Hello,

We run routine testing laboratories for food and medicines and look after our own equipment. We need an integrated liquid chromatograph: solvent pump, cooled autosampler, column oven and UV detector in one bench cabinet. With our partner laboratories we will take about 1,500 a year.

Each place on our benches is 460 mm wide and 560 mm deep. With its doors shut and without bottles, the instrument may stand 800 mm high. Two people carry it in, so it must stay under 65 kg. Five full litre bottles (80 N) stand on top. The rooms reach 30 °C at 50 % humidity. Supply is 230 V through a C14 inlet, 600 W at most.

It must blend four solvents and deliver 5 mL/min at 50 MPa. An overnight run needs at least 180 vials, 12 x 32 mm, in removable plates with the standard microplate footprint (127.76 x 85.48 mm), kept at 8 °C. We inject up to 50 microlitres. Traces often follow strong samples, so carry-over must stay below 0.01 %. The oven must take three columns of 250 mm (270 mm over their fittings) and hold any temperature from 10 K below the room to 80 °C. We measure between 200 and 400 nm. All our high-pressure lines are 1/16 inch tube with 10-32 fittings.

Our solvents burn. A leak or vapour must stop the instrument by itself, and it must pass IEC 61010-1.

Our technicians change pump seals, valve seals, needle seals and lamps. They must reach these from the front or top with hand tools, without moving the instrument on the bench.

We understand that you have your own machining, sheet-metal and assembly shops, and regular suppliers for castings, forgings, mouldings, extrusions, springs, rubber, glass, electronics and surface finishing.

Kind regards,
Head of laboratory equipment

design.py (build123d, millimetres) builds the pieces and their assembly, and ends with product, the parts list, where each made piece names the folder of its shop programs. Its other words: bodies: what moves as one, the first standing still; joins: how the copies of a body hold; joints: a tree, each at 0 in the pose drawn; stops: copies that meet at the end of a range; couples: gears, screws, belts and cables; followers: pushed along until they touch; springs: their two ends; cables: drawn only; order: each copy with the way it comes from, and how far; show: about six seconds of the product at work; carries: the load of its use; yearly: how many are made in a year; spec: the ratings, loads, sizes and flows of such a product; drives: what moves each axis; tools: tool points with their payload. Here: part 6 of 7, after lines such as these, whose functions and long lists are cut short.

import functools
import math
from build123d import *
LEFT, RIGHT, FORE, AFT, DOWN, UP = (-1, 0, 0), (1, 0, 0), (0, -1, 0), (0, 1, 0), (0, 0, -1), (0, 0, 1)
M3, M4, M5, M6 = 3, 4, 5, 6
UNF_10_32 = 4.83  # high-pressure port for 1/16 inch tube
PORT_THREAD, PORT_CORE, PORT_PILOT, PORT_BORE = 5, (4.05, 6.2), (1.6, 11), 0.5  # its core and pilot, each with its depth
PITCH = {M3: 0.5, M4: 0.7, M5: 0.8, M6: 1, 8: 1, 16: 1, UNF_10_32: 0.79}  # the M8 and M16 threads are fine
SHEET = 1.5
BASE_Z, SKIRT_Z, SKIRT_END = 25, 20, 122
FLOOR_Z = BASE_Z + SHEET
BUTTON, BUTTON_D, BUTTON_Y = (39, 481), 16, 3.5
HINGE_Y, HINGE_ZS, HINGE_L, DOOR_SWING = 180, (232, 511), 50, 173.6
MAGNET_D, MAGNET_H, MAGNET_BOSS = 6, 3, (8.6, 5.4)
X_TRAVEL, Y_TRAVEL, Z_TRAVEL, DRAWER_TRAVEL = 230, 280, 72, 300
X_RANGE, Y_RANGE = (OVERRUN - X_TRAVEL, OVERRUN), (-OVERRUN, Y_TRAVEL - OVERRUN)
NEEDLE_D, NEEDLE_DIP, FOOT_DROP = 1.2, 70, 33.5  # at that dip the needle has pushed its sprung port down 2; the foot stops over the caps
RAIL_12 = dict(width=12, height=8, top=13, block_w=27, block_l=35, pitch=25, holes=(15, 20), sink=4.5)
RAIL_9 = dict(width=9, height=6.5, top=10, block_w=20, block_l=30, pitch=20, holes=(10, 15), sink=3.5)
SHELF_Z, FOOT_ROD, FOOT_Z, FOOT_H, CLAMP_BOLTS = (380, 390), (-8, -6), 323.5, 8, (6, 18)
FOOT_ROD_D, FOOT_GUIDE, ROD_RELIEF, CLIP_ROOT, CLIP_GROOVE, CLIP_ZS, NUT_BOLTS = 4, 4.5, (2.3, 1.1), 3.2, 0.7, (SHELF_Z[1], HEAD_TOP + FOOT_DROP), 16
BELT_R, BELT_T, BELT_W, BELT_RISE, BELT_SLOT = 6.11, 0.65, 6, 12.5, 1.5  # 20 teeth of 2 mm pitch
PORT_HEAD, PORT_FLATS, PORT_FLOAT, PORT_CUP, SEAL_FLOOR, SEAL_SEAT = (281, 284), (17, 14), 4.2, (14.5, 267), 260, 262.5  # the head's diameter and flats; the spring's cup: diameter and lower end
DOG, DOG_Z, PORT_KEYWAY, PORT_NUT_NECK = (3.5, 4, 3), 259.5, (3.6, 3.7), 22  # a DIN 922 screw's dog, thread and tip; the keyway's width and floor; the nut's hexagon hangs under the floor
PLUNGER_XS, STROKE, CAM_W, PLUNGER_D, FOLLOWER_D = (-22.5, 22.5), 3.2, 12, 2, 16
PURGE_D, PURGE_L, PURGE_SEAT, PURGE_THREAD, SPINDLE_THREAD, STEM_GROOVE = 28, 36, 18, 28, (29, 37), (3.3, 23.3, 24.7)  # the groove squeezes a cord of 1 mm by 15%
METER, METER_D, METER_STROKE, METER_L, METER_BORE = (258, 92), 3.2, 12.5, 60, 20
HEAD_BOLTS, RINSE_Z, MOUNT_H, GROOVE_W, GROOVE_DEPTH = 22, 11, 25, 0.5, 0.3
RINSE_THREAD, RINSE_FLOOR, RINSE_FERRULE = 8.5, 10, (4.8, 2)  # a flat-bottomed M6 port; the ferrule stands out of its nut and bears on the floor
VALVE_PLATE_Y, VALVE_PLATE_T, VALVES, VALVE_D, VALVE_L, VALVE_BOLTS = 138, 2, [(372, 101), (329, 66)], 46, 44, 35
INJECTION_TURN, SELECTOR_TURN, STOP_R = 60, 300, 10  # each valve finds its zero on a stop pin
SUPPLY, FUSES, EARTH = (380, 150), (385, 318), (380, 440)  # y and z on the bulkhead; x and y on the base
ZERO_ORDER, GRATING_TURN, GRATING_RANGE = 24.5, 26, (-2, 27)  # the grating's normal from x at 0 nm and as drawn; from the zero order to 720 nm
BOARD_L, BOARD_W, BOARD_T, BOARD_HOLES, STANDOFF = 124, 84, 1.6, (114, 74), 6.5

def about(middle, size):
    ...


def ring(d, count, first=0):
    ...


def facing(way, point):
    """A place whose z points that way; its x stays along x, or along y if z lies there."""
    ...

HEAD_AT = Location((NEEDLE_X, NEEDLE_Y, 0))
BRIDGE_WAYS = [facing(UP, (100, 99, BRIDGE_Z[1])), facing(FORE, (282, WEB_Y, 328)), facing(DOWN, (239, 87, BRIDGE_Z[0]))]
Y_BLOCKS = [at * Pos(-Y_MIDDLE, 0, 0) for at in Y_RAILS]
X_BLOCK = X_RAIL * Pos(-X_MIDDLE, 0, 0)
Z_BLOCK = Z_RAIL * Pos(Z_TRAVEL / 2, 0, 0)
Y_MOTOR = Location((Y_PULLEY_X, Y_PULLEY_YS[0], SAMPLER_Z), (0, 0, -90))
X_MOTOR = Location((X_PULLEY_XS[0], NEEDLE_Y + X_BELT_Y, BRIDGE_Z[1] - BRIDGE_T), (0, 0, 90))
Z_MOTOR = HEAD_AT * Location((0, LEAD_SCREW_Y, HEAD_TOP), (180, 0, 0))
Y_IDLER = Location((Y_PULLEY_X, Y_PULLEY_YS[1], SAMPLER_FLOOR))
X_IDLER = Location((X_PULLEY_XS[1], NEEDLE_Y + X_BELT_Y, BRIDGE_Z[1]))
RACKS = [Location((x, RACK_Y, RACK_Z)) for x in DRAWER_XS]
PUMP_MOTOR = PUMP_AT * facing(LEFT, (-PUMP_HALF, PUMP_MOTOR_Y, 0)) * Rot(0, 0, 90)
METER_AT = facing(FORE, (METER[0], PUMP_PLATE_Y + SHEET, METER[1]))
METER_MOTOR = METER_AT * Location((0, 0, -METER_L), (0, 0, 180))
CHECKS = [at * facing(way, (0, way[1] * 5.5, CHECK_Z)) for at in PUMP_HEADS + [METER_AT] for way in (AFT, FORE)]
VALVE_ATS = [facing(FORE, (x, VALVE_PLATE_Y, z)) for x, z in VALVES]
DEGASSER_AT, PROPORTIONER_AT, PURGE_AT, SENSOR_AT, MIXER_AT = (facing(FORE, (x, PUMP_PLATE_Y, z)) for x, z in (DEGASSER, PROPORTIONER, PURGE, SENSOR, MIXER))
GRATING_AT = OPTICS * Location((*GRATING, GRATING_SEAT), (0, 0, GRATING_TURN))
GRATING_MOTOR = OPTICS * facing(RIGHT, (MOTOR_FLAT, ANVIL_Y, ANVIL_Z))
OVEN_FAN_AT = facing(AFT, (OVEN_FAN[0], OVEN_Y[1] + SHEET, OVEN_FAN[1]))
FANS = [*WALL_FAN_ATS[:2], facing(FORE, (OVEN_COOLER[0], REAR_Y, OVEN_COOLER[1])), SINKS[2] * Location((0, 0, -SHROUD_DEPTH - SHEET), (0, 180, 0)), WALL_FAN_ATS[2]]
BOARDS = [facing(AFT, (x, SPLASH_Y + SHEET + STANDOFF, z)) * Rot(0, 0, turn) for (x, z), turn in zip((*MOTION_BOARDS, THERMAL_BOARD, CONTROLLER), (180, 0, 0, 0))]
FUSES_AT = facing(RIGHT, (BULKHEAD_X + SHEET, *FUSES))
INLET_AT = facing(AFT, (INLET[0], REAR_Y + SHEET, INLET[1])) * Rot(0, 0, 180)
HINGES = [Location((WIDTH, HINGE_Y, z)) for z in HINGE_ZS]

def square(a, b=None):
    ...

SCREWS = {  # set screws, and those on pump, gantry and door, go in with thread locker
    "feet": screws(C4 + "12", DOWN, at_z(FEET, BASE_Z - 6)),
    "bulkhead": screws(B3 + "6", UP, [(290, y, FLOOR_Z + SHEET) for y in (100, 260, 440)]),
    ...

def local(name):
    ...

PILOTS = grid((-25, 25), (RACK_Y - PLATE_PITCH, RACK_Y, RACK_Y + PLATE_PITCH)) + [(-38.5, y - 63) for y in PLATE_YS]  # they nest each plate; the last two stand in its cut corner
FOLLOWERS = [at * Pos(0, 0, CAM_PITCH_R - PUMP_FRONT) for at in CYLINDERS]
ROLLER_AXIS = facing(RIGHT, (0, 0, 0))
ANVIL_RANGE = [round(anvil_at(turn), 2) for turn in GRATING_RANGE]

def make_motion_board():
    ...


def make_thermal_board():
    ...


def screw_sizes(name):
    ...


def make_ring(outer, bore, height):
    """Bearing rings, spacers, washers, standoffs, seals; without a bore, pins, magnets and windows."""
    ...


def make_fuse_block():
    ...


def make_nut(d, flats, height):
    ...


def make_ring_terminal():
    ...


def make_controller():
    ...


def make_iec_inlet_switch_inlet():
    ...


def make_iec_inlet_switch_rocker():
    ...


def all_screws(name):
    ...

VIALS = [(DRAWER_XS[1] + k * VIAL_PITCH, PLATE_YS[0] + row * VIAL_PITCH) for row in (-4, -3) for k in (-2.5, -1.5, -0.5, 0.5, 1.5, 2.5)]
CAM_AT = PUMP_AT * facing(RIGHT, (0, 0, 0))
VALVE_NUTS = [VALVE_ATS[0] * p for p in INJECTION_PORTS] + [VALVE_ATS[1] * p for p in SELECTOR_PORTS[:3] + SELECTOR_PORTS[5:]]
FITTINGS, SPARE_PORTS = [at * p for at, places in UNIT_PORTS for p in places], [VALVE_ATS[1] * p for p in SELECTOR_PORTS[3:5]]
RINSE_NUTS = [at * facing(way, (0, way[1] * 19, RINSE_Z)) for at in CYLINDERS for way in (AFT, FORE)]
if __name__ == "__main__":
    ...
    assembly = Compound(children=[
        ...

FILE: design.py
        FUSES_AT * make_fuse_block(),  # Fuse block-1
        INLET_AT * make_iec_inlet_switch_inlet(),  # Mains inlet-1
        INLET_AT * make_iec_inlet_switch_rocker(),  # Mains switch-1
        Pos(*EARTH, BASE_Z) * make_ring(M4, 0, 10),  # Earth stud-1
        Pos(*EARTH, FLOOR_Z) * make_ring_terminal(),  # Earth terminal-1
        Pos(*EARTH, FLOOR_Z + 0.8) * make_ring(9, 4.3, 0.8),  # Earth washer-1
        Pos(*EARTH, FLOOR_Z + 1.6) * make_nut(M4, 7, 3.2),  # Earth nut-1
        *[seat * Pos(0, 0, -BOARD_T - 8) * make_ring(4.2, M3, 8) for seat in SCREWS["boards"]["seats"]],  # Standoff
        *[at * make_motion_board() for at in BOARDS[:2]],  # Motion board
        BOARDS[2] * make_thermal_board(),  # Thermal board-1
        BOARDS[3] * make_controller(),  # Controller-1
        *all_screws("Button screw M3x5"),  # Button screw M3x5
        *all_screws("Button screw M3x6"),  # Button screw M3x6
        *all_screws("Button screw M3x8"),  # Button screw M3x8
        *all_screws("Button screw M3x10"),  # Button screw M3x10
        *all_screws("Button screw M3x16"),  # Button screw M3x16
        *all_screws("Button screw M3x30"),  # Button screw M3x30
        *all_screws("Button screw M4x5"),  # Button screw M4x5
        *all_screws("Button screw M4x6"),  # Button screw M4x6
        *all_screws("Button screw M4x8"),  # Button screw M4x8
        *all_screws("Button screw M4x10"),  # Button screw M4x10
        *all_screws("Cap screw M3x5"),  # Cap screw M3x5
        *all_screws("Cap screw M3x6"),  # Cap screw M3x6
        *all_screws("Cap screw M3x8"),  # Cap screw M3x8
        *all_screws("Cap screw M3x12"),  # Cap screw M3x12
        *all_screws("Cap screw M3x14"),  # Cap screw M3x14
        *all_screws("Cap screw M3x20"),  # Cap screw M3x20
        *all_screws("Cap screw M3x25"),  # Cap screw M3x25
        *all_screws("Cap screw M3x30"),  # Cap screw M3x30
        *all_screws("Cap screw M3x35"),  # Cap screw M3x35
        *all_screws("Cap screw M3x65"),  # Cap screw M3x65
        *all_screws("Cap screw M4x10"),  # Cap screw M4x10
        *all_screws("Cap screw M4x12"),  # Cap screw M4x12
        *all_screws("Cap screw M4x16"),  # Cap screw M4x16
        *all_screws("Cap screw M4x25"),  # Cap screw M4x25
        *all_screws("Cap screw M4x30"),  # Cap screw M4x30
        *all_screws("Cap screw M4x55"),  # Cap screw M4x55
        *all_screws("Countersunk screw M3x6"),  # Countersunk screw M3x6
        *all_screws("Set screw M3x6"),  # Set screw M3x6
        *all_screws("Tapping screw 2.9x9.5"),  # Tapping screw 2.9x9.5
        *all_screws("Thumb screw M3x5"),  # Thumb screw M3x5
    ])


def made(name, material, finish, **more):
    return {name: {"folder": name.lower().replace(" ", "_"), "material": material, "finish": finish, **more}}


def bought(name, what, material, finish, grams, *threads, **more):
    return {name: {"bought": what, "material": material, "finish": finish, "grams": grams, **({"threads": sum(threads, [])} if threads else {}), **more}}


def thread(male, d, z0, z1, at=((0, 0),)):
    places = [p if isinstance(p, Location) else Pos(*p) for p in at]
    return [{"male": male, "d": d, "pitch": PITCH[d], "from": list((p * Pos(0, 0, z0)).position), "to": list((p * Pos(0, 0, z1)).position)} for p in places]


def copies(name, *numbers):
    """copies("Foot", 6): the first six; copies("Foot", 3, 4): from the third to the fourth."""
    first, last = numbers if len(numbers) == 2 else (1, numbers[0])
    return [f"{name}-{k}" for k in range(first, last + 1)]


def one(*names):
    return [f"{name}-1" for name in names]


def named(*sets):
    """The copies of these sets of screws."""
    out = []
    for key in sets:
        name, earlier = SCREWS[key]["name"], list(SCREWS)[:list(SCREWS).index(key)]
        before = sum(len(SCREWS[k]["seats"]) for k in earlier if SCREWS[k]["name"] == name)
        out += copies(name, before + 1, before + len(SCREWS[key]["seats"]))
    return out


def pilots(k):
    return copies("Pilot pin", (k - 1) * len(PILOTS) + 1, k * len(PILOTS))


def z_of(place):
    return [round(v, 4) for v in Plane(place).z_dir]


def put(names, way=None, travel=30, **more):
    step = {"put": names if isinstance(names, list) else [names], **more}
    return {**step, "from": list(way), "travel": travel} if way else step


def put_along(names, places, travel=30, sign=1):
    """Steps for copies that each come along the z of their own place."""
    ways = {}
    for name, place in zip(names, places):
        ways.setdefault(tuple(sign * v + 0 for v in z_of(place)), []).append(name)
    return [put(group, way, travel) for way, group in ways.items()]


def fasten(*sets, part=slice(None), **more):
    return [step | more for key in sets for step in put_along(named(key)[part], SCREWS[key]["seats"][part], screw_sizes(SCREWS[key]["name"])[2] + 1)]


def group(name, *steps):
    return {"group": name, "steps": list(steps)}


def hinge(name, on, moves, place, **more):
    return {"name": name, "type": "hinge", "on": on, "moves": moves, "at": list(place.position), "axis": z_of(place), **more}


def slide(name, on, moves, at, axis, span, **more):
    return {"name": name, "type": "slide", "on": on, "moves": moves, "at": list(at), "axis": list(axis), "range": list(span), **more}


def stop(joint, at, *between):
    return {"joint": joint, "at": at, "between": list(between)}


def point(place, x=0, y=0, z=0):
    return list((place * Pos(x, y, z)).position)


ZINC, PALE, DARK = ("galvanised steel DX51D", "zinc steel"), ("steel DC01", "#e6e6e8 paint"), ("PC-ABS V0", "#323335 plastic")
ALU, PROFILE, WETTED, TRAY_PP = ("aluminium 6061-T6", "aluminium"), ("aluminium 6063-T6", "aluminium"), ("stainless steel 316", "stainless steel"), ("PP", "#dcdcd4 plastic")
SMOKE, FOAM_GREY, PCB = ("acrylic", "smoked clear"), ("foam", "dark grey foam"), ("FR4", "green plastic")
STEEL, MOTOR, BLACK, RUBBER = ("bearing steel", "ground steel"), ("laminated steel", "black paint"), ("PA6", "black plastic"), ("rubber", "black rubber")
STANDARDS = {"Button": "ISO7380", "Cap": "ISO4762", "Countersunk": "ISO10642", "Set": "ISO4026", "Tapping": "TAPPING"}
Y_GUIDE, X_GUIDE, Z_GUIDE = (f"profile rail and carriage miniature {size}, standard, {length} long" for size, length in ((12, 315), (12, 265), (9, 102)))
Y_STEPPER, X_STEPPER, PUMP_STEPPER = (f"NEMA stepper motor {size}, 24 V" for size in ("17, 42 x 40, D shaft 5, 0.42 N m, 1.5 A", "17, 42 x 34, D shaft 5, 0.26 N m, 1.2 A", "23, 56 x 56, D shaft 8, 1.2 N m, 2 A"))
Z_STEPPER = "lead screw stepper motor 17 x 34, 0.26 N m, 24 V, Tr6 x 4, 130 long, acetal nut"
METER_STEPPER = "stepper motor 17 x 48 with encoder, 0.42 N m, 24 V, rolled screw 6 x 1"
VALVE_STEPPER = "stepper motor 17 with planetary gearbox 10:1 and optical encoder, 24 V, 2 N m, shaft 8 with a cross hole"
GRATING_STEPPER = "captive linear stepper actuator 26 mm, 24 V, 35 N, 0.00635 a step, with a flat anvil and home switch"
OVEN_BLOWER = "oven fan 24 V 4 W with stall alarm, brushless, on a long shaft, steel wheel 58"
IDLER, FAN, DOOR_HINGE, THRUST = "toothed idler GT2, 20 teeth, ball bearings on a stud", "axial fan 60 x 60 x 25, 24 V, 38 m3/h", "cabinet hinge 50 x 30, one leaf to weld", "thrust ball bearing 51101, 12 x 26 x 9"
MAINS = "IEC appliance inlet with switch and fuse, C14, 10 A, snap-in, 1.5 mm"
NEMA_17 = thread(False, M3, 0, -4.5, square(31))

PIECES = {}
for name in ("Base", "Rear panel", "Top plate", "Lamp cover", "Lower deck", "Screen bracket", "Panel bracket", "Rack stop", "Pump plate", "Board cover", "Bearing cap", "Valve plate", "Oven case", "Pump foot", "Air duct", "Fan shroud", "Ribbon arm"):
    PIECES |= made(name, *ZINC)
for name in ("Bulkhead", "Upper deck", "Splash wall", "Sampler frame", "Bridge", "Optics lid", "Cell cover", "Slit plate", "Index disc"):  # screw seats stay bare, and earth each sheet
    PIECES |= made(name, "steel DC01", "#202022 paint")
for name in ("Left panel", "Right panel", "Door side", "Grille"):
    PIECES |= made(name, *PALE)
for name in ("Fascia", "Sampler front", "Intake", "Pump cover", "Model panel", "Oven door"):
    PIECES |= made(name, *DARK)
for name in ("Carriage", "Head plate", "X belt clamp", "Y belt clamp", "Pump body", "Metering body", "Valve housing", "Cold block", "Grating column", "Sampler post"):
    PIECES |= made(name, *ALU)
for name in ("Door strip", "Panel strip", "Heat sink", "Cooling block", "Needle slide", "Oven block", "Cold sink"):
    PIECES |= made(name, *PROFILE)
for name in ("Head holder", "Pump head", "Metering head", "Mixer", "Injection stator", "Selector stator", "Flow cell", "Port block"):
    PIECES |= made(name, *WETTED)
for name in ("Drip tray", "Drain channel", "Leak tray", "Valve tray", "Oven tray", "Vial plate"):
    PIECES |= made(name, *TRAY_PP)
for name in ("Tray front", "Tray side", "Tray rib", "Tray rear"):
    PIECES |= made(name, *SMOKE)
for name in ("Screen pad", "Side foam", "Back foam", "Shelf foam", "Door foam", "Door side foam", "Floor foam", "Ceiling foam", "Slit seal", "Stem foam", "Stem pad", "Wall foam"):
    PIECES |= made(name, *FOAM_GREY)
for name in ("Chamber lining", "Sill foam", "Drawer seal", "Lintel foam", "Seam foam"):
    PIECES |= made(name, "foam", "#18181a foam")
for name in ("Motion board", "Thermal board", "Preamp board"):
    PIECES |= made(name, *PCB)
for name in ("Foot spring", "Plunger spring", "Port spring", "Lever spring", "Oven liner", "Oven duct", "Door skin", "Window plate"):
    PIECES |= made(name, "stainless steel 304", "stainless steel")
for name in sorted({s["name"] for s in SCREWS.values()} - {"Thumb screw M3x5"}):
    PIECES[name] = {"bought": f"{STANDARDS[name.split()[0]]} {name.split()[-1]}"}
PIECES |= {
    **made("Motor plate", "mild steel S235", "zinc steel"),
    **made("Window", "acrylic", "#18181a clear"),
    **made("Light bar", "acrylic", "#6fd22a plastic"),
    **made("Window frame", "ABS", "chrome"),
    **made("Drawer front", "ABS", "#b4b5b8 paint"),
    **made("Drawer band", "ABS", DARK[1]),
    **made("Transom", "ABS", DARK[1]),
    **made("Drawer label", "ABS", "#18181a plastic"),
    **made("Door grip", "ABS", DARK[1]),
    **made("Basin", "PP", "#3c3d40 plastic"),
    **made("Guard rail", "stainless steel 304", "polished stainless steel"),
    **made("Drawer tray", "aluminium 5052-H32", "aluminium"),
    **made("Optical housing", "aluminium A380", "black paint"),
    **made("Metering slide", "phosphor bronze", "bronze"),
    **made("Valve shaft", "stainless steel 303", "stainless steel"),
    **made("Sine lever", ALU[0], "black anodised aluminium"),
    **made("Camshaft", "alloy steel 42CrMo4", "ground steel"),
    **made("Follower", "stainless steel 303", "stainless steel"),
    **made("Rack guide", "acetal (POM)", "#cdbf9c plastic"),
    **made("Diode hood", "acetal (POM)", "black plastic"),
    **made("Splitter holder", ALU[0], "black anodised aluminium"),
    **made("Lamp house", ALU[0], "black anodised aluminium"),
    **made("Lamp foot", "phenolic laminate", "brown plastic"),
    **made("Injection port", *WETTED, threads=thread(False, M6, PORT_HEAD[1], PORT_HEAD[1] - 8)),
    **made("Foot rod", "stainless steel 303", "stainless steel", threads=thread(True, M3, FOOT_Z + FOOT_H - 7, FOOT_Z + FOOT_H - 1.1)),
    **made("Vial foot", "acetal (POM)", "white plastic", threads=thread(False, M3, FOOT_Z, FOOT_Z + FOOT_H, [FOOT_ROD])),
    **made("Purge body", *WETTED, threads=thread(False, M6, PURGE_L, PURGE_THREAD)),

    **made("Purge spindle", *WETTED, threads=thread(True, M6, *SPINDLE_THREAD)),
    "Magnet": {"bought": f"MAGNET {MAGNET_D}x{MAGNET_H}"},
    "Standoff": {"bought": "STANDOFF M3x8"},
    "Clinch nut": {"bought": "CLINCH M4"},
    "Small clinch nut": {"bought": "CLINCH M3"},
    "Insert": {"bought": "INSERT M3x4"},
    "Fan nut": {"bought": "ISO4032 M3"},
    "Stem seal": {"bought": "ORING 3.2x1"},  # FFKM
    "Earth stud": {"bought": "STUD M4x10"},
    "Earth washer": {"bought": "ISO7089 M4"},
    "Earth nut": {"bought": "ISO4032 M4"},
    "E-clip": {"bought": "DIN6799 3.2"},
    "Long pin": {"bought": "ISO2338 3x14"},
    "Short pin": {"bought": "ISO2338 3x10"},
    "Cross pin": {"bought": "ISO2338 3x18"},
    "Key pin": {"bought": "ISO2338 3x24"},
    "Roller pin": {"bought": "ISO2338 4x14"},
    "Catch pin": {"bought": "ISO2338 2x6"},
    "Cell dowel": {"bought": "ISO2338 3x8"},
    "Roller outer": {"bought": "BEARING 624"},
    "Roller inner": {"bought": "BEARING 624"},
    "Cam bearing outer": {"bought": "BEARING 6001"},
    "Cam bearing inner": {"bought": "BEARING 6001"},
    "Grating bearing outer": {"bought": "BEARING 688"},
    "Grating bearing inner": {"bought": "BEARING 688"},
    **bought("Thumb screw M3x5", "knurled thumb screw M3 x 5, head 10", "stainless steel", "dark grey steel", 2, thread(True, M3, 0, -5)),
    **bought("Foot", "rubber foot 27 x 25 with steel washer, screw hole M4, 20 kg", *RUBBER, 13),
    **bought("Grommet", "rubber grommet for a 14 mm hole, 14 x 10, 1.5 mm panel", *RUBBER, 1.06, flexible=True),
    **bought("Blind grommet", "rubber membrane grommet for a 14 mm hole, 1.5 mm panel", *RUBBER, 1.1, flexible=True),
    **bought("Bridge grommet", "rubber grommet for a 16 mm hole, 16 x 12, 2 mm panel", *RUBBER, 1.4, flexible=True),
    **bought("Liner grommet", "silicone grommet for a 20 mm hole, 20 x 15, 1.5 mm panel", "silicone", RUBBER[1], 1.8, flexible=True),
    **bought("Large grommet", "cable grommet for a 30 mm hole, 30 x 24, 1.5 mm panel", *RUBBER, 3.5, flexible=True),
    **bought("Long edge trim", "edge trim for 1.5 sheet, 192 long", *RUBBER, 1.8),
    **bought("Short edge trim", "edge trim for 1.5 sheet, 144 long", *RUBBER, 1.3),
    **bought("Lane edge trim", "edge trim for 1.5 sheet, 56 long", *RUBBER, 0.6),
    **bought("Drain elbow", "silicone drain elbow, for a spout of 11, spigot 8", "silicone", RUBBER[1], 2),
    **bought("Waste manifold", "waste manifold for six tubes, PP", "PP", "white plastic", 4.5),
    **bought("Hole plug", "hole plug 14", *BLACK, 1),
    **bought("Touch screen", "7 inch colour touch display module, 24 V 5 W", "glass", "#15171a plastic", 260),
    **bought("Light strip", "RGB LED strip 180 x 6, 24 V 1 W", "FR4", "white plastic", 4),
    **bought("Power button", "push button 16 mm, momentary, 24 V", "PA6", "#4a4b4e plastic", 8, thread(True, BUTTON_D, 0, -12)),
    **bought("Button nut", "panel nut M16 x 1, 19 across flats", "brass", "nickel", 3, thread(False, BUTTON_D, 0, 3)),
    **bought("Fixed hinge leaf", DOOR_HINGE, "steel", "#e6e6e8 paint", 15),
    **bought("Door hinge leaf", DOOR_HINGE, "steel", "#e6e6e8 paint", 12),
    **bought("Peltier module", "thermoelectric module 40 x 40, 24 V 60 W, lapped, edges sealed against moisture", "ceramic", "white ceramic", 23),
    **bought("Gap pad", "thermal gap pad 40 x 40 x 1, 6 W/mK", "silicone", "light grey rubber", 5),
    **bought("Clamp spring", "disc spring 8 x 3.2 x 0.5, stainless, drawn as pressed", "stainless spring steel", "stainless steel", 0.17),
    **bought("Temperature probe", "NTC probe 3 x 12, 10 kilohm", "stainless steel", "stainless steel", 0.5),
    **bought("Cooler spacer", "nylon spacer 8 x 3.2 x 2.5", "PA6", "white plastic", 0.1),
    **bought("Spacer", "spacer sleeve 6 x 3.2 x 12", "PPS", "black plastic", 0.4),
    **bought("Sink spacer", "spacer sleeve 6 x 3.2 x 10", "PPS", "black plastic", 0.3),
    **bought("Fan sleeve", "spacer sleeve 6 x 3.2 x 17", "PPS", "black plastic", 0.5),
    **bought("Reed switch", "reed switch, flange mount, 24 V", *BLACK, 2),
    **bought("Home sensor", "slotted optical sensor, gap 5, 5 V", *BLACK, 2),
    **bought("Vial", "sample vial 12 x 32, 1.5 mL, with septum cap", "glass", "clear", 3, prop=True),
    **bought("Y rail", Y_GUIDE, *STEEL, 205),
    **bought("Y block", Y_GUIDE, *STEEL, 34, thread(False, M3, 13, 9.5, square(*RAIL_12["holes"]))),
    **bought("X rail", X_GUIDE, *STEEL, 172),
    **bought("X block", X_GUIDE, *STEEL, 34, thread(False, M3, 13, 9.5, square(*RAIL_12["holes"]))),
    **bought("Z rail", Z_GUIDE, *STEEL, 38),
    **bought("Z block", Z_GUIDE, *STEEL, 16, thread(False, M3, 10, 6.5, square(*RAIL_9["holes"]))),
    **bought("End pad", "stop buffer 8 x 9 with M3 stud", *RUBBER, 1, thread(True, M3, 0, -3.5)),
    **bought("Y motor", Y_STEPPER, *MOTOR, 275, NEMA_17),
    **bought("Y motor shaft", Y_STEPPER, *STEEL, 5),
    **bought("X motor", X_STEPPER, *MOTOR, 215, NEMA_17),
    **bought("X motor shaft", X_STEPPER, *STEEL, 5),
    **bought("Z motor", Z_STEPPER, *MOTOR, 215, NEMA_17),
    **bought("Lead screw", Z_STEPPER, *STEEL, 27),
    **bought("Lead nut", Z_STEPPER, "acetal", "white plastic", 2, thread(False, M3, SHELF_Z[1], SHELF_Z[1] + 4, ring(NUT_BOLTS, 2))),
    **bought("Gantry pulley", "timing pulley GT2, 20 teeth, 6 mm belt, bore 5", *ALU, 6, thread(False, M3, 0, -5.5, local("y pulley"))),
    **bought("Idler stud", IDLER, *STEEL, 6, thread(False, M4, 0, 6)),
    **bought("Idler", IDLER, *ALU, 4),
    **bought("Y belt", "timing belt round-tooth 2 mm, 6 wide, endless, 668 long", *RUBBER, 5, flexible=True),
    **bought("X belt", "timing belt round-tooth 2 mm, 6 wide, endless, 568 long", *RUBBER, 4, flexible=True),
    **bought("Needle", "sampling needle 1.2 x 51 with M5 union", *WETTED, 3, thread(True, M5, SHELF_Z[1], SHELF_Z[0])),
    **bought("Needle seal", "needle seal M6, PEEK, bore 0.6", "PEEK", "#cdbf9c plastic", 0.7, thread(True, M6, PORT_HEAD[1], PORT_HEAD[1] - 6.5)),
    **bought("Long coil", "coiled sample loop, hard-drawn capillary 0.5 x 0.25, 1.9 m in 24 turns of 26, 1/16 inch ends", *WETTED, 2.3),
    **bought("Short coil", "coiled sample loop, hard-drawn capillary 0.5 x 0.25, 0.85 m in 20 turns of 14, 1/16 inch ends", *WETTED, 1),
    **bought("Loop post", "capillary union on a post with M3 stud", *WETTED, 4.5, thread(True, M3, 0, -3.5)),
    **bought("Ribbon clamp", "flat cable clamp 11 wide, with M3 insert", *BLACK, 1, thread(False, M3, 0, 5.5, [(-11, 0)])),
    **bought("Pilot pin", "self-clinching pilot pin 3 x 6, tapered", "stainless steel", "stainless steel", 0.3),
    **bought("Leak sensor", "leak sensor, self-heated thermistor of 200 ohm, 5 V", *BLACK, 3),
    **bought("Rubber mount", "rubber buffer 20 x 25, M4 stud and M4 nut", *RUBBER, 16, thread(False, M4, 0, 6), thread(True, M4, MOUNT_H, MOUNT_H + 8)),
    **bought("Pump motor", PUMP_STEPPER, *MOTOR, 690),
    **bought("Pump motor shaft", PUMP_STEPPER, *STEEL, 11),
    **bought("Pump pulley", "timing pulley HTD 3M, 20 teeth, 9 mm belt, bore 8", *ALU, 12, thread(False, M3, 0, -5.5, local("pump pulley"))),
    **bought("Cam pulley", "toothed pulley 3M x 60, 9 mm belt, small hub, bore 10", *ALU, 85, thread(False, M3, 0, -5.5, local("cam pulley"))),
    **bought("Pump belt", "timing belt round-tooth 3 mm, 9 wide, endless, 273 long", *RUBBER, 6, flexible=True),
    **bought("Follower bush", "wrapped composite bush 16 x 18 x 20, PTFE lined", "steel", "bronze", 8),
    **bought("Plunger", "sapphire plunger 2 mm in a flanged steel holder", *WETTED, 6.5),
    **bought("Plunger seal", "spring-loaded plunger seal 2 x 6 x 3.5, UHMW polyethylene", "HDPE", "#d9a521 plastic", 0.1),
    **bought("Rinse seal", "lip seal 2 x 8 x 3, UHMW polyethylene", "HDPE", "white plastic", 0.1),
    **bought("Seal washer", "wide washer 15 x 5.3 x 1.2", *WETTED, 1.4),
    **bought("Index washer", "wide washer ISO 7093, M4", "zinc steel", "zinc steel", 0.8),
    **bought("Purge seat", "valve seat 4.9 x 1.5 x 1, PEEK", "PEEK", "#cdbf9c plastic", 0.02),
    **bought("Port plug", "blanking plug 10-32 UNF", *WETTED, 2, thread(True, UNF_10_32, 0, -4.5)),
    **bought("Backup ring", "backup ring 2 x 6 x 1.5, PEEK", "PEEK", "#cdbf9c plastic", 0.1),
    **bought("Inlet valve", "inlet check valve M8 x 1, ruby ball, 70 MPa, flow from hexagon to nose, one ring", *WETTED, 10, thread(True, 8, 2.5, 10.4)),
    **bought("Outlet valve", "outlet check valve M8 x 1 with a 10-32 UNF socket for 1/16 inch tube, ruby ball, 70 MPa, flow from nose to hexagon, two rings", *WETTED, 9, thread(True, 8, 2.5, 10.4), thread(False, UNF_10_32, 21, 21 - PORT_THREAD)),
    **bought("Seat gasket", "sealing washer 6.9 x 1 x 0.8, PEEK, 70 MPa", "PEEK", "#cdbf9c plastic", 0.04),
    **bought("Port union", "port union M8 x 1 to 1/16 inch tube", *WETTED, 10, thread(True, 8, 2.5, 10.4)),
    **bought("Rinse nut", "flangeless nut M6 with ferrule for 1/16 inch tube, PEEK", "PEEK", "#cdbf9c plastic", 0.6, thread(True, M6, 0, RINSE_FERRULE[1] - RINSE_FLOOR)),
    **bought("Capillary nut", "nut and ferrule 10-32 UNF for 1/16 inch tube", *WETTED, 2, thread(True, UNF_10_32, 0, -4.5)),
    **bought("Long nut", "long nut and ferrule 10-32 UNF for 1/16 inch tube", *WETTED, 3.6, thread(True, UNF_10_32, 0, -4.5)),
    **bought("Port nut", "extra long nut and ferrule 10-32 UNF for 1/16 inch tube", *WETTED, 4.6, thread(True, UNF_10_32, 0, -4.5)),
    **bought("Guide screw", "slotted pan head screw with dog point, DIN 922, M5 x 4", "stainless steel", "stainless steel", 1.4, thread(True, M5, 0, -DOG[1])),
    **bought("Mixer cartridge", "static mixer cartridge 6.9 x 20, 40 microlitres", *WETTED, 5.5),
    **bought("Injection rotor", "rotor seal 22 x 4 for a six-port valve, carbon-filled PEEK, 70 MPa", "PEEK, carbon-filled", "black plastic", 1.9),
    **bought("Selector rotor", "rotor seal 22 x 4 for a selector valve, carbon-filled PEEK", "PEEK, carbon-filled", "black plastic", 1.9),
    **bought("Degasser", "membrane degasser, five channels", "PPS", "#8a8d90 plastic", 520, thread(False, M3, -SHEET, -8, local("degasser"))),
    **bought("Proportioning valve", "four-solenoid proportioning valve, 24 V 4 x 2.5 W", "PEEK", "#3a3a3a plastic", 150, thread(False, M3, 0, 6, ring(14, 2))),
    **bought("Pressure sensor", "flow-through pressure sensor 70 MPa, 5 V", *WETTED, 70, thread(False, M3, 0, 6, ring(14, 2))),
    **bought("Vacuum pump", "diaphragm vacuum pump 24 V 5 W", *BLACK, 190),
    **bought("Rinse pump", "diaphragm liquid pump 24 V 4 W", *BLACK, 170),
    **bought("Metering plunger", "sapphire plunger 3.2 mm in a steel holder M5", *WETTED, 2, thread(True, M5, 0, -6)),
    **bought("Metering seal", "spring-loaded plunger seal 3.2 x 7.2 x 5 with backup ring", "HDPE", "black plastic", 0.2),
    **bought("Metering motor", METER_STEPPER, *MOTOR, 320, NEMA_17),
    **bought("Metering screw", METER_STEPPER, *STEEL, 7, thread(True, M6, 3, 25)),
    **bought("Valve motor", VALVE_STEPPER, *MOTOR, 560, thread(False, M4, 0, -10.5, ring(VALVE_BOLTS, 4, 45))),
    **bought("Valve motor shaft", VALVE_STEPPER, *STEEL, 10),
    **bought("Thrust bearing", THRUST, *STEEL, 8.1),
    **bought("Thrust balls", THRUST, *STEEL, 5.5),
    **bought("Thrust washer", THRUST, *STEEL, 8.4),
    **bought("Disc spring", "disc spring 25 x 12.2 x 0.9, series B, drawn as pressed", "spring steel", "blackened steel", 2.64),
    **bought("Air heater", "finned PTC air heater 46 x 96 x 18, 24 V 150 W, 130 C at most, with Pt100 sensor", "aluminium", "aluminium", 90),
    **bought("Door seal", "hollow silicone door seal 14 x 4, self-adhesive, 10 N a metre, 1.25 m long", "silicone", "light grey rubber", 25, flexible=True),
    **bought("Duct spacer", "spacer sleeve 6 x 3.2 x 20", "PPS", "black plastic", 0.6),
    **bought("Thermostat", "bimetal cut-out 110 C with thermal fuse", "steel", "zinc steel", 6),
    **bought("Air probe", "NTC air probe 3 x 24, 10 kilohm, with M3 stud", "PPS", "black plastic", 0.7, thread(True, M3, 0, -5)),
    **bought("Gas sensor", "solvent vapour sensor behind a flame arrester, 5 V", "stainless steel", "stainless steel", 4),
    **bought("Oven fan", OVEN_BLOWER, "PPS", "black plastic", 150),
    **bought("Oven fan wheel", OVEN_BLOWER, "stainless steel", "stainless steel", 32),
    **bought("Column clip", "spring clip for 8 mm tube", "stainless spring steel", "stainless steel", 1.3, flexible=True),
    **bought("Column", "HPLC column 4.6 x 250", *WETTED, 95),
    **bought("Fan", FAN, "pbt, glass-filled", "black plastic", 37.7),
    **bought("Fan rotor", FAN, "pbt, glass-filled, on a steel ring magnet", "dark grey plastic", 26),
    **bought("Fan leads", FAN, "copper wire in pvc", "red and black plastic", 0.17),
    **bought("Lamp", "deuterium lamp 30 W on a locating flange", "glass", "aluminium", 60),
    **bought("Mirror", "concave UV mirror 25 mm on a kinematic mount with two lockable top adjusters", "aluminium", "chrome", 36),
    **bought("Beam splitter", "lateral displacement beam splitter 90:10, fused silica, 5 x 5, offset 9", "glass", "clear", 0.6),
    **bought("Exit window", "fused silica window 12 x 2", "glass", "clear", 0.5),
    **bought("Lamp tube", "spacer sleeve 12 x 10 x 12, black anodised", "aluminium", "black anodised aluminium", 1.1),
    **bought("Drain stub", "tube stub 6 x 1 x 12", *WETTED, 2),
    **bought("Optics spacer", "nylon spacer 8 x 3.2 x 5", "PA6", "white plastic", 0.2),
    **bought("Grating", "concave holographic grating 25 x 25, 1200 lines a mm", "glass", "chrome", 8),
    **bought("Slit", "etched slit 0.6 x 12 in blackened foil 0.2", "stainless steel", "blackened steel", 0.5),
    **bought("Order filter", "order-sorting filter on a rotary solenoid, 24 V 1 W", "aluminium", "black paint", 45),
    **bought("Anchor pin", "grooved spring anchor pin with neck, DIN 1469, 4 x 32", "steel", "zinc steel", 3),
    **bought("Grating motor", GRATING_STEPPER, "steel", "zinc steel", 55),
    **bought("Grating motor shaft", GRATING_STEPPER, *STEEL, 9),
    **bought("Cell window", "fused silica window 8 x 2", "glass", "clear", 0.2),
    **bought("Cell gasket", "flat gasket 7.6 x 2 x 0.6, FFKM", "FFKM rubber", RUBBER[1], 0.05),
    **bought("Cell cushion", "flat gasket 7.6 x 4 x 2, FFKM", "FFKM rubber", RUBBER[1], 0.13),
    **bought("Lamp supply", "deuterium lamp supply, 24 V in, 300 mA out", "aluminium", "aluminium", 480),
    **bought("Power supply", "enclosed power supply 24 V 600 W, 25 A, 225 x 124 x 41", "aluminium", "aluminium", 980, thread(False, M4, 0, 4.5, square(150, 50))),
    **bought("Fuse block", "covered distribution terminal block, six fused ways and a return bar, 32 V, blade fuses 20, 5, 5, 4 and 2 A", *BLACK, 85),
    **bought("Mains inlet", MAINS, *BLACK, 27),
    **bought("Mains switch", MAINS, "PC", "red plastic", 1.5),
    **bought("Earth terminal", "ring terminal M4", "brass", "yellow plastic", 1),
    **bought("Controller", "single-board computer with network port, 24 V 8 W", "FR4", "green plastic", 95),
}

SIDES = (("left", 1), ("right", 2))
BODIES = {
    "frame": one("Base"),
    "bridge": [*one("Bridge", "X rail", "X motor", "X belt", "Y belt clamp", "Ribbon arm"), *copies("Ribbon clamp", 2, 3), *copies("Y block", 2), "End pad-5", "End pad-6", "Idler stud-2", "Home sensor-2", *copies("Bridge grommet", 3),
               *named("y blocks", "x rail", "x motor", "x idler", "y clamp", "y belt", "x sensor", "ribbon arm", "arm ribbon", "bridge ribbon")],
    "carriage": [*one("Carriage", "Head plate", "X block", "Z rail", "Z motor", "X belt clamp", "Long pin"), "End pad-7", "End pad-8", "Home sensor-3", "Ribbon clamp-4", *copies("Loop post", 2, 3),
                 *named("x block", "z rail", "z motor", "head plate", "x clamp", "x belt", "z sensor", "head ribbon")],
    "needle slide": [*one("Needle slide", "Z block", "Lead nut", "Needle", "Short pin"), *named("z block", "lead nut")],
    "foot": [*one("Foot rod", "Vial foot"), *copies("E-clip", 2)],
    "port": one("Injection port", "Needle seal", "Port nut"),
    "y rotor": [*one("Y motor shaft", "Gantry pulley"), *named("y pulley")],
    "x rotor": ["X motor shaft-1", "Gantry pulley-2", *named("x pulley")],
    "z rotor": one("Lead screw"),
    "y idler": ["Idler-1"],
    "x idler": ["Idler-2"],
    "camshaft": [*one("Camshaft", "Cam pulley", "Index disc", "Index washer"), *copies("Cam bearing inner", 2), *named("cam pulley", "index disc")],
    "pump rotor": [*one("Pump motor shaft", "Pump pulley"), *named("pump pulley")],
    **{f"{side} plunger": [f"{name}-{k}" for name in ("Follower", "Plunger", "Roller pin", "Roller inner")] for side, k in SIDES},
    **{f"{side} roller": [f"Roller outer-{k}"] for side, k in SIDES},
    "metering slide": [*one("Metering slide", "Metering plunger"), "Long pin-2"],
    "metering rotor": one("Metering screw"),
    **{f"{kind.lower()} rotor": [f"{kind} rotor-1", f"Valve shaft-{k}", f"Valve motor shaft-{k}", f"Thrust washer-{k}", *copies("Disc spring", 4 * k - 3, 4 * k), *copies("Short pin", 2 * k, 2 * k + 1), f"Cross pin-{k}"] for kind, k in (("Injection", 1), ("Selector", 2))},
    "purge spindle": one("Purge spindle", "Stem seal"),
    "grating": [*one("Grating column", "Grating", "Sine lever", "Anchor pin"), *copies("Grating bearing inner", 2), *named("sine lever")],
    "anvil": one("Grating motor shaft"),
    **{f"{side} drawer": [f"Drawer tray-{k}", f"Drawer front-{k}", f"Drawer label-{k}", f"Drawer band-{k}", f"Magnet-{14 + k}", f"Magnet-{18 + k}", *pilots(k), *copies("Vial plate", 2 * k - 1, 2 * k), *named("drawer fronts")[2 * k - 2:2 * k], *copies("Vial", len(VIALS) * (k - 1))] for side, k in SIDES},
    "door": [*one("Oven door", "Door grip", "Door strip", "Door side", "Door foam", "Door side foam", "Door skin", "Door seal"), *copies("Spacer", 5, 8), *copies("Door hinge leaf", 2), *copies("Magnet", 13, 14), "Magnet-17", *named("door", "door skin")],
    "mains switch": one("Mains switch"),
    **{f"fan {k}": [f"Fan rotor-{k}"] for k in range(1, len(FANS) + 1)},
    "oven fan": one("Oven fan wheel"),
}


def joined(how, host, *names):
    return [[name, host, how] for name in names]


JOINS = [
    *joined("glue", "Fascia-1", *one("Touch screen", "Light bar")), ["Light strip-1", "Light bar-1", "glue"], ["Screen pad-1", "Screen bracket-1", "glue"],
    *joined("glue", "Sampler front-1", "Window frame-1", *copies("Magnet", 4), "Magnet-18"), *joined("glue", "Window frame-1", "Window-1", "Intake-1"),
    *joined("glue", "Pump cover-1", *copies("Magnet", 5, 8)), *joined("glue", "Model panel-1", "Panel strip-1", *copies("Magnet", 9, 12)),
    ["Chamber lining-1", "Left panel-1", "glue"], ["Wall foam-1", "Splash wall-1", "glue"], *joined("glue", "Fascia-1", *one("Lintel foam", "Seam foam")), *joined("glue", "Intake-1", *one("Sill foam", "Drawer seal", "Transom")),
    *joined("magnet", "Left panel-1", *copies("Magnet", 2), *copies("Magnet", 5, 6)), *joined("magnet", "Bulkhead-1", *copies("Magnet", 3, 4), *copies("Magnet", 7, 10)), *joined("magnet", "Right panel-1", *copies("Magnet", 11, 12)),
    *joined("glue", "Oven door-1", "Door grip-1", "Door strip-1", *copies("Magnet", 13, 14), "Magnet-17"), *joined("glue", "Door side-1", "Door foam-1", "Door side foam-1"), *joined("weld", "Door side-1", *copies("Door hinge leaf", 2)),
    ["Panel bracket-1", "Right panel-1", "weld"], ["Hole plug-1", "Right panel-1", "snap"], ["Mains inlet-1", "Rear panel-1", "snap"],
    ["Basin-1", "Top plate-1", "rests"], ["Lamp cover-1", "Top plate-1", "rests"], *joined("glue", "Tray front-1", *copies("Tray side", 2)), *joined("glue", "Tray rear-1", *copies("Tray side", 2)), *[[f"Tray rib-{k}", f"Tray side-{k}", "glue"] for k in (1, 2)],
    *joined("glue", "Tray front-1", "Guard rail-1", *copies("Guard rail", 3, 4)), ["Guard rail-2", "Basin-1", "rests"], *joined("press", "Tray front-1", *copies("Insert", 2)),  # the inserts are heat-set
    *joined("press", "Splash wall-1", *copies("Standoff", 16)), *joined("press", "Base-1", *copies("Clinch nut", 6), "Earth stud-1"),
    *[join for host, first, last in (("Rack stop-1", 1, 2), ("Bearing cap-1", 3, 3), ("Optics lid-1", 4, 5)) for join in joined("press", host, *copies("Small clinch nut", first, last))],
    ["Drip tray-1", "Sampler frame-1", "rests"], *joined("press", "Leak tray-1", *copies("Drain elbow", 2), "Waste manifold-1"), ["Drain elbow-3", "Valve tray-1", "press"],
    *joined("rests", "Base-1", *one("Leak tray", "Valve tray")), ["Oven tray-1", "Oven liner-1", "rests"],
    ["Leak sensor-1", "Leak tray-1", "press"], ["Leak sensor-2", "Valve tray-1", "press"], ["Leak sensor-3", "Optical housing-1", "glue"],
    ["Floor foam-1", "Sampler frame-1", "glue"], ["Ceiling foam-1", "Upper deck-1", "glue"], *[[f"Catch pin-{k}", f"Rack guide-{k}", "press"] for k in range(1, 5)],
    *[join for k in (1, 2, 3) for join in (*joined("glue", f"Heat sink-{k}", f"Peltier module-{k}", f"Temperature probe-{k + 2}"), *joined("glue", f"Cold block-{k}", f"Peltier module-{k}", f"Gap pad-{k}"))],
    *[join for k in (1, 2) for join in (*joined("glue", f"Cooling block-{k}", f"Temperature probe-{k}", f"Stem foam-{k}"), [f"Stem pad-{k}", "Sampler frame-1", "glue"], *joined("press", f"Drawer tray-{k}", *pilots(k)))],
    *[join for k in (1, 2) for join in (*joined("glue", f"Drawer tray-{k}", f"Drawer band-{k}", f"Magnet-{14 + k}", f"Magnet-{18 + k}"), [f"Drawer label-{k}", f"Drawer front-{k}", "glue"], *joined("rests", f"Drawer tray-{k}", *copies("Vial plate", 2 * k - 1, 2 * k)))],
    *joined("rests", "Vial plate-3", *copies("Vial", len(VIALS))),
    ["Long pin-1", "Carriage-1", "press"], ["Long pin-2", "Metering slide-1", "press"], ["Short pin-1", "Needle slide-1", "press"], *[[f"Short pin-{k}", f"Valve shaft-{k // 2}", "press"] for k in range(2, 6)],
    *[join for k in (1, 2) for join in (*joined("press", f"Valve housing-{k}", *copies("Short pin", 2 * k + 4, 2 * k + 5)), [f"Cross pin-{k}", f"Valve motor shaft-{k}", "glue"])],
    *joined("press", "Pump body-1", *copies("Follower bush", 2), *copies("Key pin", 2)), *[join for k in (1, 2) for join in joined("press", f"Roller pin-{k}", f"Follower-{k}", f"Roller inner-{k}")],
    ["Anchor pin-1", "Sine lever-1", "press"], *joined("press", "Optical housing-1", "Anchor pin-2", *copies("Cell dowel", 6), *copies("Short pin", 10, 11)), *joined("glue", "Slit plate-1", *one("Slit", "Slit seal")),
    *joined("glue", "Optical housing-1", *one("Exit window", "Drain stub", "Lamp tube")), ["Beam splitter-1", "Splitter holder-1", "glue"], ["Hole plug-2", "Optics lid-1", "snap"],
    *joined("press", "Camshaft-1", *copies("Cam bearing inner", 2)),
    *joined("glue", "Grating column-1", *copies("Grating bearing inner", 2)), *joined("press", "Optical housing-1", *copies("Grating bearing outer", 2)),
    *[[f"Thrust bearing-{k}", f"Valve housing-{k}", "press"] for k in (1, 2)], ["Grating-1", "Grating column-1", "glue"],
    *joined("glue", "Oven case-1", "Back foam-1", *copies("Shelf foam", 2)), ["Side foam-1", "Oven liner-1", "glue"], ["Door seal-1", "Door skin-1", "glue"], *joined("clamp", "Column-1", *copies("Column clip", 3, 4)),
]

JOINTS = [
    slide("y", "frame", "bridge", Y_BLOCKS[1].position, AFT, Y_RANGE),
    slide("x", "bridge", "carriage", X_BLOCK.position, RIGHT, X_RANGE),
    slide("z", "carriage", "needle slide", Z_BLOCK.position, UP, (-Z_TRAVEL, 0)),
    slide("vial foot", "needle slide", "foot", point(HEAD_AT, *FOOT_ROD, SHELF_Z[0]), UP, (0, Z_TRAVEL - FOOT_DROP)),
    slide("needle port", "frame", "port", point(HEAD_AT, z=DOG_Z), UP, (-PORT_FLOAT, 0)),
    hinge("y motor", "frame", "y rotor", Y_MOTOR),
    hinge("x motor", "bridge", "x rotor", X_MOTOR),
    hinge("z motor", "carriage", "z rotor", Z_MOTOR),
    hinge("y idler", "frame", "y idler", Y_IDLER * Pos(0, 0, BELT_RISE)),
    hinge("x idler", "bridge", "x idler", X_IDLER * Pos(0, 0, BELT_RISE)),
    hinge("pump", "frame", "camshaft", CAM_AT),
    hinge("pump motor", "frame", "pump rotor", PUMP_MOTOR * Rot(180, 0, 0)),
    *[slide(f"{side} plunger", "frame", f"{side} plunger", point(FOLLOWERS[k - 1], z=15), FORE, about(0, STROKE)) for side, k in SIDES],
    *[hinge(f"{side} roller", f"{side} plunger", f"{side} roller", FOLLOWERS[k - 1] * ROLLER_AXIS) for side, k in SIDES],
    slide("metering", "frame", "metering slide", point(METER_AT, z=-28), AFT, (0, METER_STROKE)),
    hinge("metering motor", "frame", "metering rotor", METER_MOTOR),
    hinge("injection valve", "frame", "injection rotor", VALVE_ATS[0], range=[0, INJECTION_TURN]),
    hinge("selector valve", "frame", "selector rotor", VALVE_ATS[1], range=[0, SELECTOR_TURN]),
    {**hinge("purge", "frame", "purge spindle", PURGE_AT * Pos(0, 0, PURGE_L - 4), range=[0, 7 * 360], comes_out=True), "type": "screw", "pitch": PITCH[M6]},
    hinge("grating", "frame", "grating", GRATING_AT, range=list(GRATING_RANGE)),
    slide("wavelength", "frame", "anvil", GRATING_MOTOR.position, RIGHT, ANVIL_RANGE),
    *[slide(f"{side} drawer", "frame", f"{side} drawer", RACKS[k - 1].position, FORE, (0, DRAWER_TRAVEL), comes_out=True, holds_by=[f"Magnet-{14 + k}", "Rack stop-1"]) for side, k in SIDES],
    hinge("oven door", "frame", "door", HINGES[0], range=[0, DOOR_SWING], holds_by=["Magnet-13", "Bulkhead-1"]),  # Magnet-14 holds it too
    hinge("mains switch", "frame", "mains switch", INLET_AT * facing(AFT, (0, 14, 2)), range=[0, 18], holds_by=one("Mains switch", "Mains inlet")),
    *[hinge(f"fan {k}", "frame", f"fan {k}", at) for k, at in enumerate(FANS, 1)],
    hinge("oven fan", "frame", "oven fan", OVEN_FAN_AT),
]

STOPS = [
    stop("y", Y_RANGE[0], "Y block-1", "End pad-1"), stop("y", Y_RANGE[1], "Y block-1", "End pad-2"),
    stop("x", X_RANGE[0], "X block-1", "End pad-5"), stop("x", X_RANGE[1], "X block-1", "End pad-6"),
    stop("z", -Z_TRAVEL, "Z block-1", "End pad-7"), stop("z", 0, "Z block-1", "End pad-8"),
    stop("vial foot", 0, "E-clip-1", "Needle slide-1"),
    *[stop("needle port", end, "Injection port-1", "Guide screw-1") for end in (-PORT_FLOAT, 0)],
    stop("injection valve", 0, "Cross pin-1", "Short pin-6"), stop("injection valve", INJECTION_TURN, "Cross pin-1", "Short pin-7"),
    stop("selector valve", 0, "Cross pin-2", "Short pin-8"), stop("selector valve", SELECTOR_TURN, "Cross pin-2", "Short pin-9"),
    *[stop("wavelength", end, *one("Grating motor shaft", "Grating motor")) for end in ANVIL_RANGE],
    stop("metering", 0, "Long pin-2", "Metering body-1"), stop("metering", METER_STROKE, "Long pin-2", "Metering body-1"),
    stop("purge", 0, "Purge spindle-1", "Purge seat-1"),
    *[stop(f"{side} drawer", 0, f"Magnet-{14 + k}", "Rack stop-1") for side, k in SIDES],
    stop("oven door", 0, "Magnet-13", "Bulkhead-1"), stop("oven door", DOOR_SWING, "Door side-1", "Hole plug-1"),
]

BELT_TURN = 360 / 40  # degrees of a pulley for each mm of belt
COUPLES = [
    {"follows": "y motor", "drive": "y", "ratio": -BELT_TURN, "between": ["Gantry pulley-1", "Y belt clamp-1"], "belt": "Y belt-1"},
    {"follows": "x motor", "drive": "x", "ratio": BELT_TURN, "between": ["Gantry pulley-2", "X belt clamp-1"], "belt": "X belt-1"},
    {"follows": "y idler", "drive": "y motor", "between": ["Idler-1", "Gantry pulley-1"], "belt": "Y belt-1"},
    {"follows": "x idler", "drive": "x motor", "between": ["Idler-2", "Gantry pulley-2"], "belt": "X belt-1"},
    {"follows": "z motor", "drive": "z", "ratio": 360 / 4, "between": ["Lead screw-1", "Lead nut-1"], "unit": True},
    {"follows": "pump motor", "drive": "pump", "between": ["Pump pulley-1", "Cam pulley-1"], "belt": "Pump belt-1"},
    {"follows": "metering motor", "drive": "metering", "ratio": 360 / PITCH[M6], "between": ["Metering screw-1", "Metering slide-1"]},
]

DRIVES = [
    {"joint": "y", "by": one("Y motor", "Y motor shaft"), "rated": 26, "peak": 50, "speed": 250},
    {"joint": "x", "by": one("X motor", "X motor shaft"), "rated": 20, "peak": 35, "speed": 250},
    {"joint": "z", "by": one("Z motor", "Lead screw"), "rated": 50, "peak": 100, "speed": 80},
    {"joint": "pump", "by": one("Pump motor", "Pump motor shaft"), "rated": 1.2, "peak": 2.5, "speed": 3000},
    {"joint": "metering", "by": one("Metering motor", "Metering screw"), "rated": 200, "peak": 400, "speed": 2},
    {"joint": "injection valve", "by": one("Valve motor", "Valve motor shaft"), "rated": 1.7, "peak": 2, "speed": 300},
    {"joint": "selector valve", "by": ["Valve motor-2", "Valve motor shaft-2"], "rated": 1.7, "peak": 2, "speed": 200},
    {"joint": "wavelength", "by": one("Grating motor", "Grating motor shaft"), "rated": 20, "peak": 35, "speed": 4},
]


def fan(k, way):
    sides = [FANS[k - 1] * facing(side, (0, 0, 0)) for side in (RIGHT, LEFT)]
    return [put([f"Fan-{k}", f"Fan rotor-{k}", f"Fan leads-{k}"], way), *put_along(copies("Fan sleeve", 2 * k - 1, 2 * k), sides, 9)]


def follower_steps(k):
    return [group(f"follower {k}", put(f"Follower-{k}"), put([f"Roller outer-{k}", f"Roller inner-{k}"], AFT, 15), put(f"Roller pin-{k}", RIGHT, 16)), put(f"@follower {k}", FORE, 60)]


def sink_steps(k, face, end, *more):
    return group(f"sink {k}", put(f"Heat sink-{k}"), put(f"Temperature probe-{k + 2}", end, 15), *more, put(f"Peltier module-{k}", face), put(f"Cold block-{k}", face), put(f"Gap pad-{k}", face))


def holder_steps(k):
    return group(f"holder {k}", put(f"Head holder-{k}"), put(f"Rinse seal-{k}", AFT, 10), *put_along(copies("Rinse nut", 2 * k - 1, 2 * k), RINSE_NUTS[2 * k - 2:], 12))


def head_steps(k):
    return group(f"head {k}", put(f"Pump head-{k}"), put(f"Plunger seal-{k}", AFT, 8), put(f"Backup ring-{k}", AFT, 8),
                 *put_along(copies("Seat gasket", 2 * k - 1, 2 * k), CHECKS[2 * k - 2:], 14), put(f"Outlet valve-{k}", UP, 14), put(f"Inlet valve-{k}", DOWN, 14))


def cooler_steps(k):
    return [group(f"cooler {k}", put(f"Cooling block-{k}"), put(f"Stem foam-{k}", DOWN, 15), put(f"Temperature probe-{k}", AFT, 15), put(copies("Rack guide", 2 * k - 1, 2 * k), UP), put(copies("Catch pin", 2 * k - 1, 2 * k), UP, 8),
                  *fasten("guides", part=slice(6 * k - 6, 6 * k))), put(f"@cooler {k}", path=[[0, 0, 18], [0, -320, 0]])]


def drawer_steps(k):
    return group(f"drawer {k}", put(f"Drawer tray-{k}"), put(pilots(k), DOWN, 8), put(f"Drawer band-{k}", FORE), put(f"Drawer front-{k}", FORE), *fasten("drawer fronts", part=slice(2 * k - 2, 2 * k)), put(f"Drawer label-{k}", FORE), put([f"Magnet-{14 + k}", f"Magnet-{18 + k}"], AFT),
                 *[put(name, UP) for name in copies("Vial plate", 2 * k - 1, 2 * k)], *[put(copies("Vial", len(VIALS)), UP)] * (k - 1))


def nuts(first, last, travel=10):
    return put_along(copies("Capillary nut", first, last), FITTINGS[first - 1:], travel)


def valve_steps(k, kind):
    return [group(f"valve motor {k}", put([f"Valve motor-{k}", f"Valve motor shaft-{k}"]), put(f"Cross pin-{k}", RIGHT, 14)), put(f"@valve motor {k}", AFT),
            group(f"valve housing {k}", put(f"Valve housing-{k}"), put(copies("Short pin", 2 * k + 4, 2 * k + 5), FORE, 36)), put(f"@valve housing {k}", FORE), *fasten("valve motors", part=slice(2 * k - 2, 2 * k)),
            put([f"Thrust bearing-{k}", f"Thrust balls-{k}", f"Thrust washer-{k}"], FORE), *[put(name, FORE) for name in copies("Disc spring", 4 * k - 3, 4 * k)],
            group(f"valve shaft {k}", put(f"Valve shaft-{k}"), put(copies("Short pin", 2 * k, 2 * k + 1), FORE, 10)), put(f"@valve shaft {k}", FORE, 45),
            put(f"{kind} rotor-1", FORE, 10), put(f"{kind} stator-1", FORE, 10), *fasten("stators", part=slice(3 * k - 3, 3 * k))]


ORDER = [  # leads and tubes are laid as each unit goes in, and are not listed
    put("Base-1"), put(copies("Clinch nut", 6), UP, 5), put("Earth stud-1", DOWN, 12), put(copies("Foot", 6), DOWN), *fasten("feet"),
    group("bulkhead", put("Bulkhead-1"), put("Power supply-1", RIGHT), *fasten("supply"), put("Fuse block-1", RIGHT), *fasten("fuse block"), put(copies("Reed switch", 3, 4), AFT), *fasten("door reeds"), put([*copies("Large grommet", 3), "Blind grommet-1"], RIGHT, 8)),
    put("@bulkhead", UP, 40), *fasten("bulkhead", travel=30), *[put(name, UP, 12) for name in one("Earth terminal", "Earth washer", "Earth nut")],
    put(one("Leak tray", "Valve tray"), UP), put([*copies("Leak sensor", 2), "Waste manifold-1"], UP, 15), put(copies("Drain elbow", 3), DOWN, 10),
    group("pump plate", put("Pump plate-1"), put(copies("Grommet", 3), FORE, 8), put("Degasser-1", AFT), *fasten("degasser"),
          group("purge valve", put("Purge body-1"), put("Purge seat-1", FORE, 20), group("spindle", put("Purge spindle-1"), put("Stem seal-1", AFT, 6)), put("@spindle", FORE, 20), *nuts(1, 4)),
          put("@purge valve", FORE), put(one("Proportioning valve", "Pressure sensor"), FORE), *fasten("front units"),
          group("mixer", put("Mixer-1"), put("Seat gasket-7", UP, 33), put("Mixer cartridge-1", UP, 32), put("Seat gasket-8", UP, 12), put("Port union-3", UP, 12), *nuts(5, 5)), put("@mixer", FORE), *fasten("mixer"),
          group("metering slide", put("Metering slide-1"), put("Metering plunger-1", FORE, 10)),
          group("metering drive", put("Metering body-1"), put("@metering slide", AFT, 80), put("Long pin-2", UP, 20), put(one("Metering motor", "Metering screw"), AFT, 30)),
          put("@metering drive", AFT), *fasten("metering motor"),
          group("metering head", put("Metering head-1"), put("Metering seal-1", AFT, 8)), put("@metering head", FORE), *fasten("metering head"), *put_along(copies("Seat gasket", 5, 6), CHECKS[4:], 12), *put_along(copies("Port union", 2), CHECKS[4:], 12)),
    put("@pump plate", UP, 130), *fasten("pump plate"),

    group("pump", put("Pump body-1"), put(copies("Follower bush", 2), FORE), put("Camshaft-1", RIGHT, 120),
          put(["Cam bearing outer-1", "Cam bearing inner-1"], LEFT, 40), put(["Cam bearing outer-2", "Cam bearing inner-2"], RIGHT, 25),
          group("bearing cap", put("Bearing cap-1"), put("Small clinch nut-3", FORE, 4), put("Home sensor-4", AFT), *fasten("index sensor")), put("@bearing cap", RIGHT), *fasten("bearing cap"),
          put("Index disc-1", path=[[1, 0, 0], [0, 40, 0]]), put("Index washer-1", RIGHT, 10), *fasten("index disc"),
          group("pump motor", put("Motor plate-1"), put(one("Pump motor", "Pump motor shaft"), RIGHT), *fasten("pump motor")), put("@pump motor", LEFT, 110), *fasten("motor plate"),
          put(one("Cam pulley", "Pump pulley"), LEFT), *fasten("cam pulley", "pump pulley"), put("Pump belt-1", in_place="wound"),
          *follower_steps(1), *follower_steps(2), put(copies("Key pin", 2), UP, 22), put(copies("Plunger", 2), FORE, 50), put(copies("Plunger spring", 2), FORE, 80),
          put(copies("Rubber mount", 4), DOWN, 12), put("Pump foot-1", DOWN), *fasten("pump mounts")),
    put("@pump", path=[[0, 0, 3], [0, 45, 0], [0, 0, 140]]), *fasten("pump foot"),
    put(copies("Seal washer", 2), FORE, 50), holder_steps(1), put("@holder 1", FORE, 50), holder_steps(2), put("@holder 2", FORE, 50), *fasten("holders"),
    head_steps(1), put("@head 1", FORE), head_steps(2), put("@head 2", FORE), *fasten("heads"), *nuts(9, 10),
    put(one("Vacuum pump", "Rinse pump"), UP, 60), *fasten("small pumps"),
    put("Valve plate-1", UP, 60), *fasten("valve plate"), *valve_steps(2, "Selector"), *valve_steps(1, "Injection"), *put_along(copies("Long nut", 10), VALVE_NUTS, 10), *put_along(copies("Port plug", 2), SPARE_PORTS, 10),
    put("Lower deck-1", path=[[0, 4, 0], [0, 0, 22], [-320, 0, 0]]), *fasten("lower deck"),
    group("splash wall", put("Splash wall-1"), put(copies("Standoff", 16), FORE, 10), put([*copies("Motion board", 2), *one("Thermal board", "Controller")], AFT), *fasten("boards"), put("Home sensor-1", FORE), *fasten("y sensor")),
    put("@splash wall", LEFT, 320), *fasten("splash side"),
    group("sampler", put("Sampler frame-1"), put([*copies("Sampler post", 3), "Floor foam-1"], DOWN), *fasten("sampler posts"), put(copies("Sink spacer", 8), DOWN, 12),
          *[step for k in (1, 2) for step in (sink_steps(k, UP, FORE), put(f"@sink {k}", DOWN))], *fasten("sinks"), put("Drain channel-1", DOWN, 70), *fasten("drain"), put(copies("Air duct", 2), DOWN), *fasten("ducts"), put("Ribbon clamp-1", UP, 15), *fasten("floor ribbon"),
          put(one("Y motor", "Y motor shaft"), DOWN), *fasten("y motor"), put("Gantry pulley-1", UP, 25), *fasten("y pulley"),
          put(one("Idler stud", "Idler"), UP, 25), *fasten("y idler"), put("Y belt-1", in_place="wound"),
          group("y clamp", put("Y belt clamp-1"), put("Ribbon arm-1", RIGHT), *fasten("ribbon arm"), put("Ribbon clamp-2", DOWN, 10), *fasten("arm ribbon")), put("@y clamp", path=[[0, 0, 12], [-40, 0, 0], [0, 0, 80]]), *fasten("y belt"),
          put("Drip tray-1", path=[[0, 0, 24], [0, -320, 0]]), put(copies("Stem pad", 2), UP, 15), put(copies("Cooler spacer", 4), UP, 15),
          *[step for k in (1, 2) for step in cooler_steps(k)], put(copies("Clamp spring", 4), UP, 8), put(copies("Clamp spring", 5, 8), UP, 8), *fasten("coolers", "cooler ends"),
          group("rack stop", put("Rack stop-1"), put(copies("Small clinch nut", 2), FORE, 4), put(copies("Grommet", 5, 6), AFT, 5), put(copies("Reed switch", 2), AFT), *fasten("rack reeds")), put("@rack stop", UP, 80), *fasten("rack stop"), put("Gas sensor-2", UP), *fasten("chamber sensor"),
          group("injection port", put("Injection port-1"), put("Needle seal-1", UP, 26)),
          group("port block", put("Port block-1"), put("Port spring-1", UP, 15), put("@injection port", UP, 45), put("Guide screw-1", FORE, 10)), put("@port block", UP, 60), *fasten("port block"), put("Port nut-1", DOWN, 26), *nuts(8, 8),
          *[put([f"Y rail-{k}", f"Y block-{k}"], UP) for k in (1, 2)], *fasten("y rails", aside={name: [0, 15, 0] for name in copies("Y block", 2)}), put(copies("End pad", 4), UP, 15),
          group("bridge", put("Bridge-1"), put("Ribbon clamp-3", UP, 10), *fasten("bridge ribbon"), *put_along(copies("Bridge grommet", 3), BRIDGE_WAYS, 6),
                put(one("X rail", "X block"), FORE), *fasten("x rail", aside={"X block-1": [-40, 0, 0]}), put(copies("End pad", 5, 6), FORE, 15),
                put("Home sensor-2", FORE), *fasten("x sensor"), put(["Idler stud-2", "Idler-2"], UP), *fasten("x idler")),
          put("@bridge", UP, 90), *fasten("y blocks", "y clamp"),
          put(one("X motor", "X motor shaft"), path=[[0, 0, -26], [0, 70, 0]]), *fasten("x motor"), put("Gantry pulley-2", UP), *fasten("x pulley"), put("X belt-1", in_place="wound"),
          group("carriage", put("Carriage-1"), put("Long pin-1", AFT, 10), put("Home sensor-3", FORE), *fasten("z sensor")), put("@carriage", FORE, 60), *fasten("x block"),
          put(one("Z rail", "Z block"), FORE), *fasten("z rail", aside={"Z block-1": [0, 0, -15]}), put(copies("End pad", 7, 8), FORE, 15),
          group("needle slide", put("Needle slide-1"), put("Short pin-1", AFT, 10), put("Needle-1", UP, 65)), put("@needle slide", FORE, 60), *fasten("z block"),
          group("head plate", put("Head plate-1"), put(["X belt clamp-1", "Ribbon clamp-4", "Loop post-3"], DOWN), *fasten("x clamp", "head ribbon"), put("Loop post-2", UP, 10), put(one("Z motor", "Lead screw", "Lead nut"), UP, 135), *fasten("z motor")),
          put("@head plate", UP, 135), *fasten("head plate", "x belt", "lead nut"),
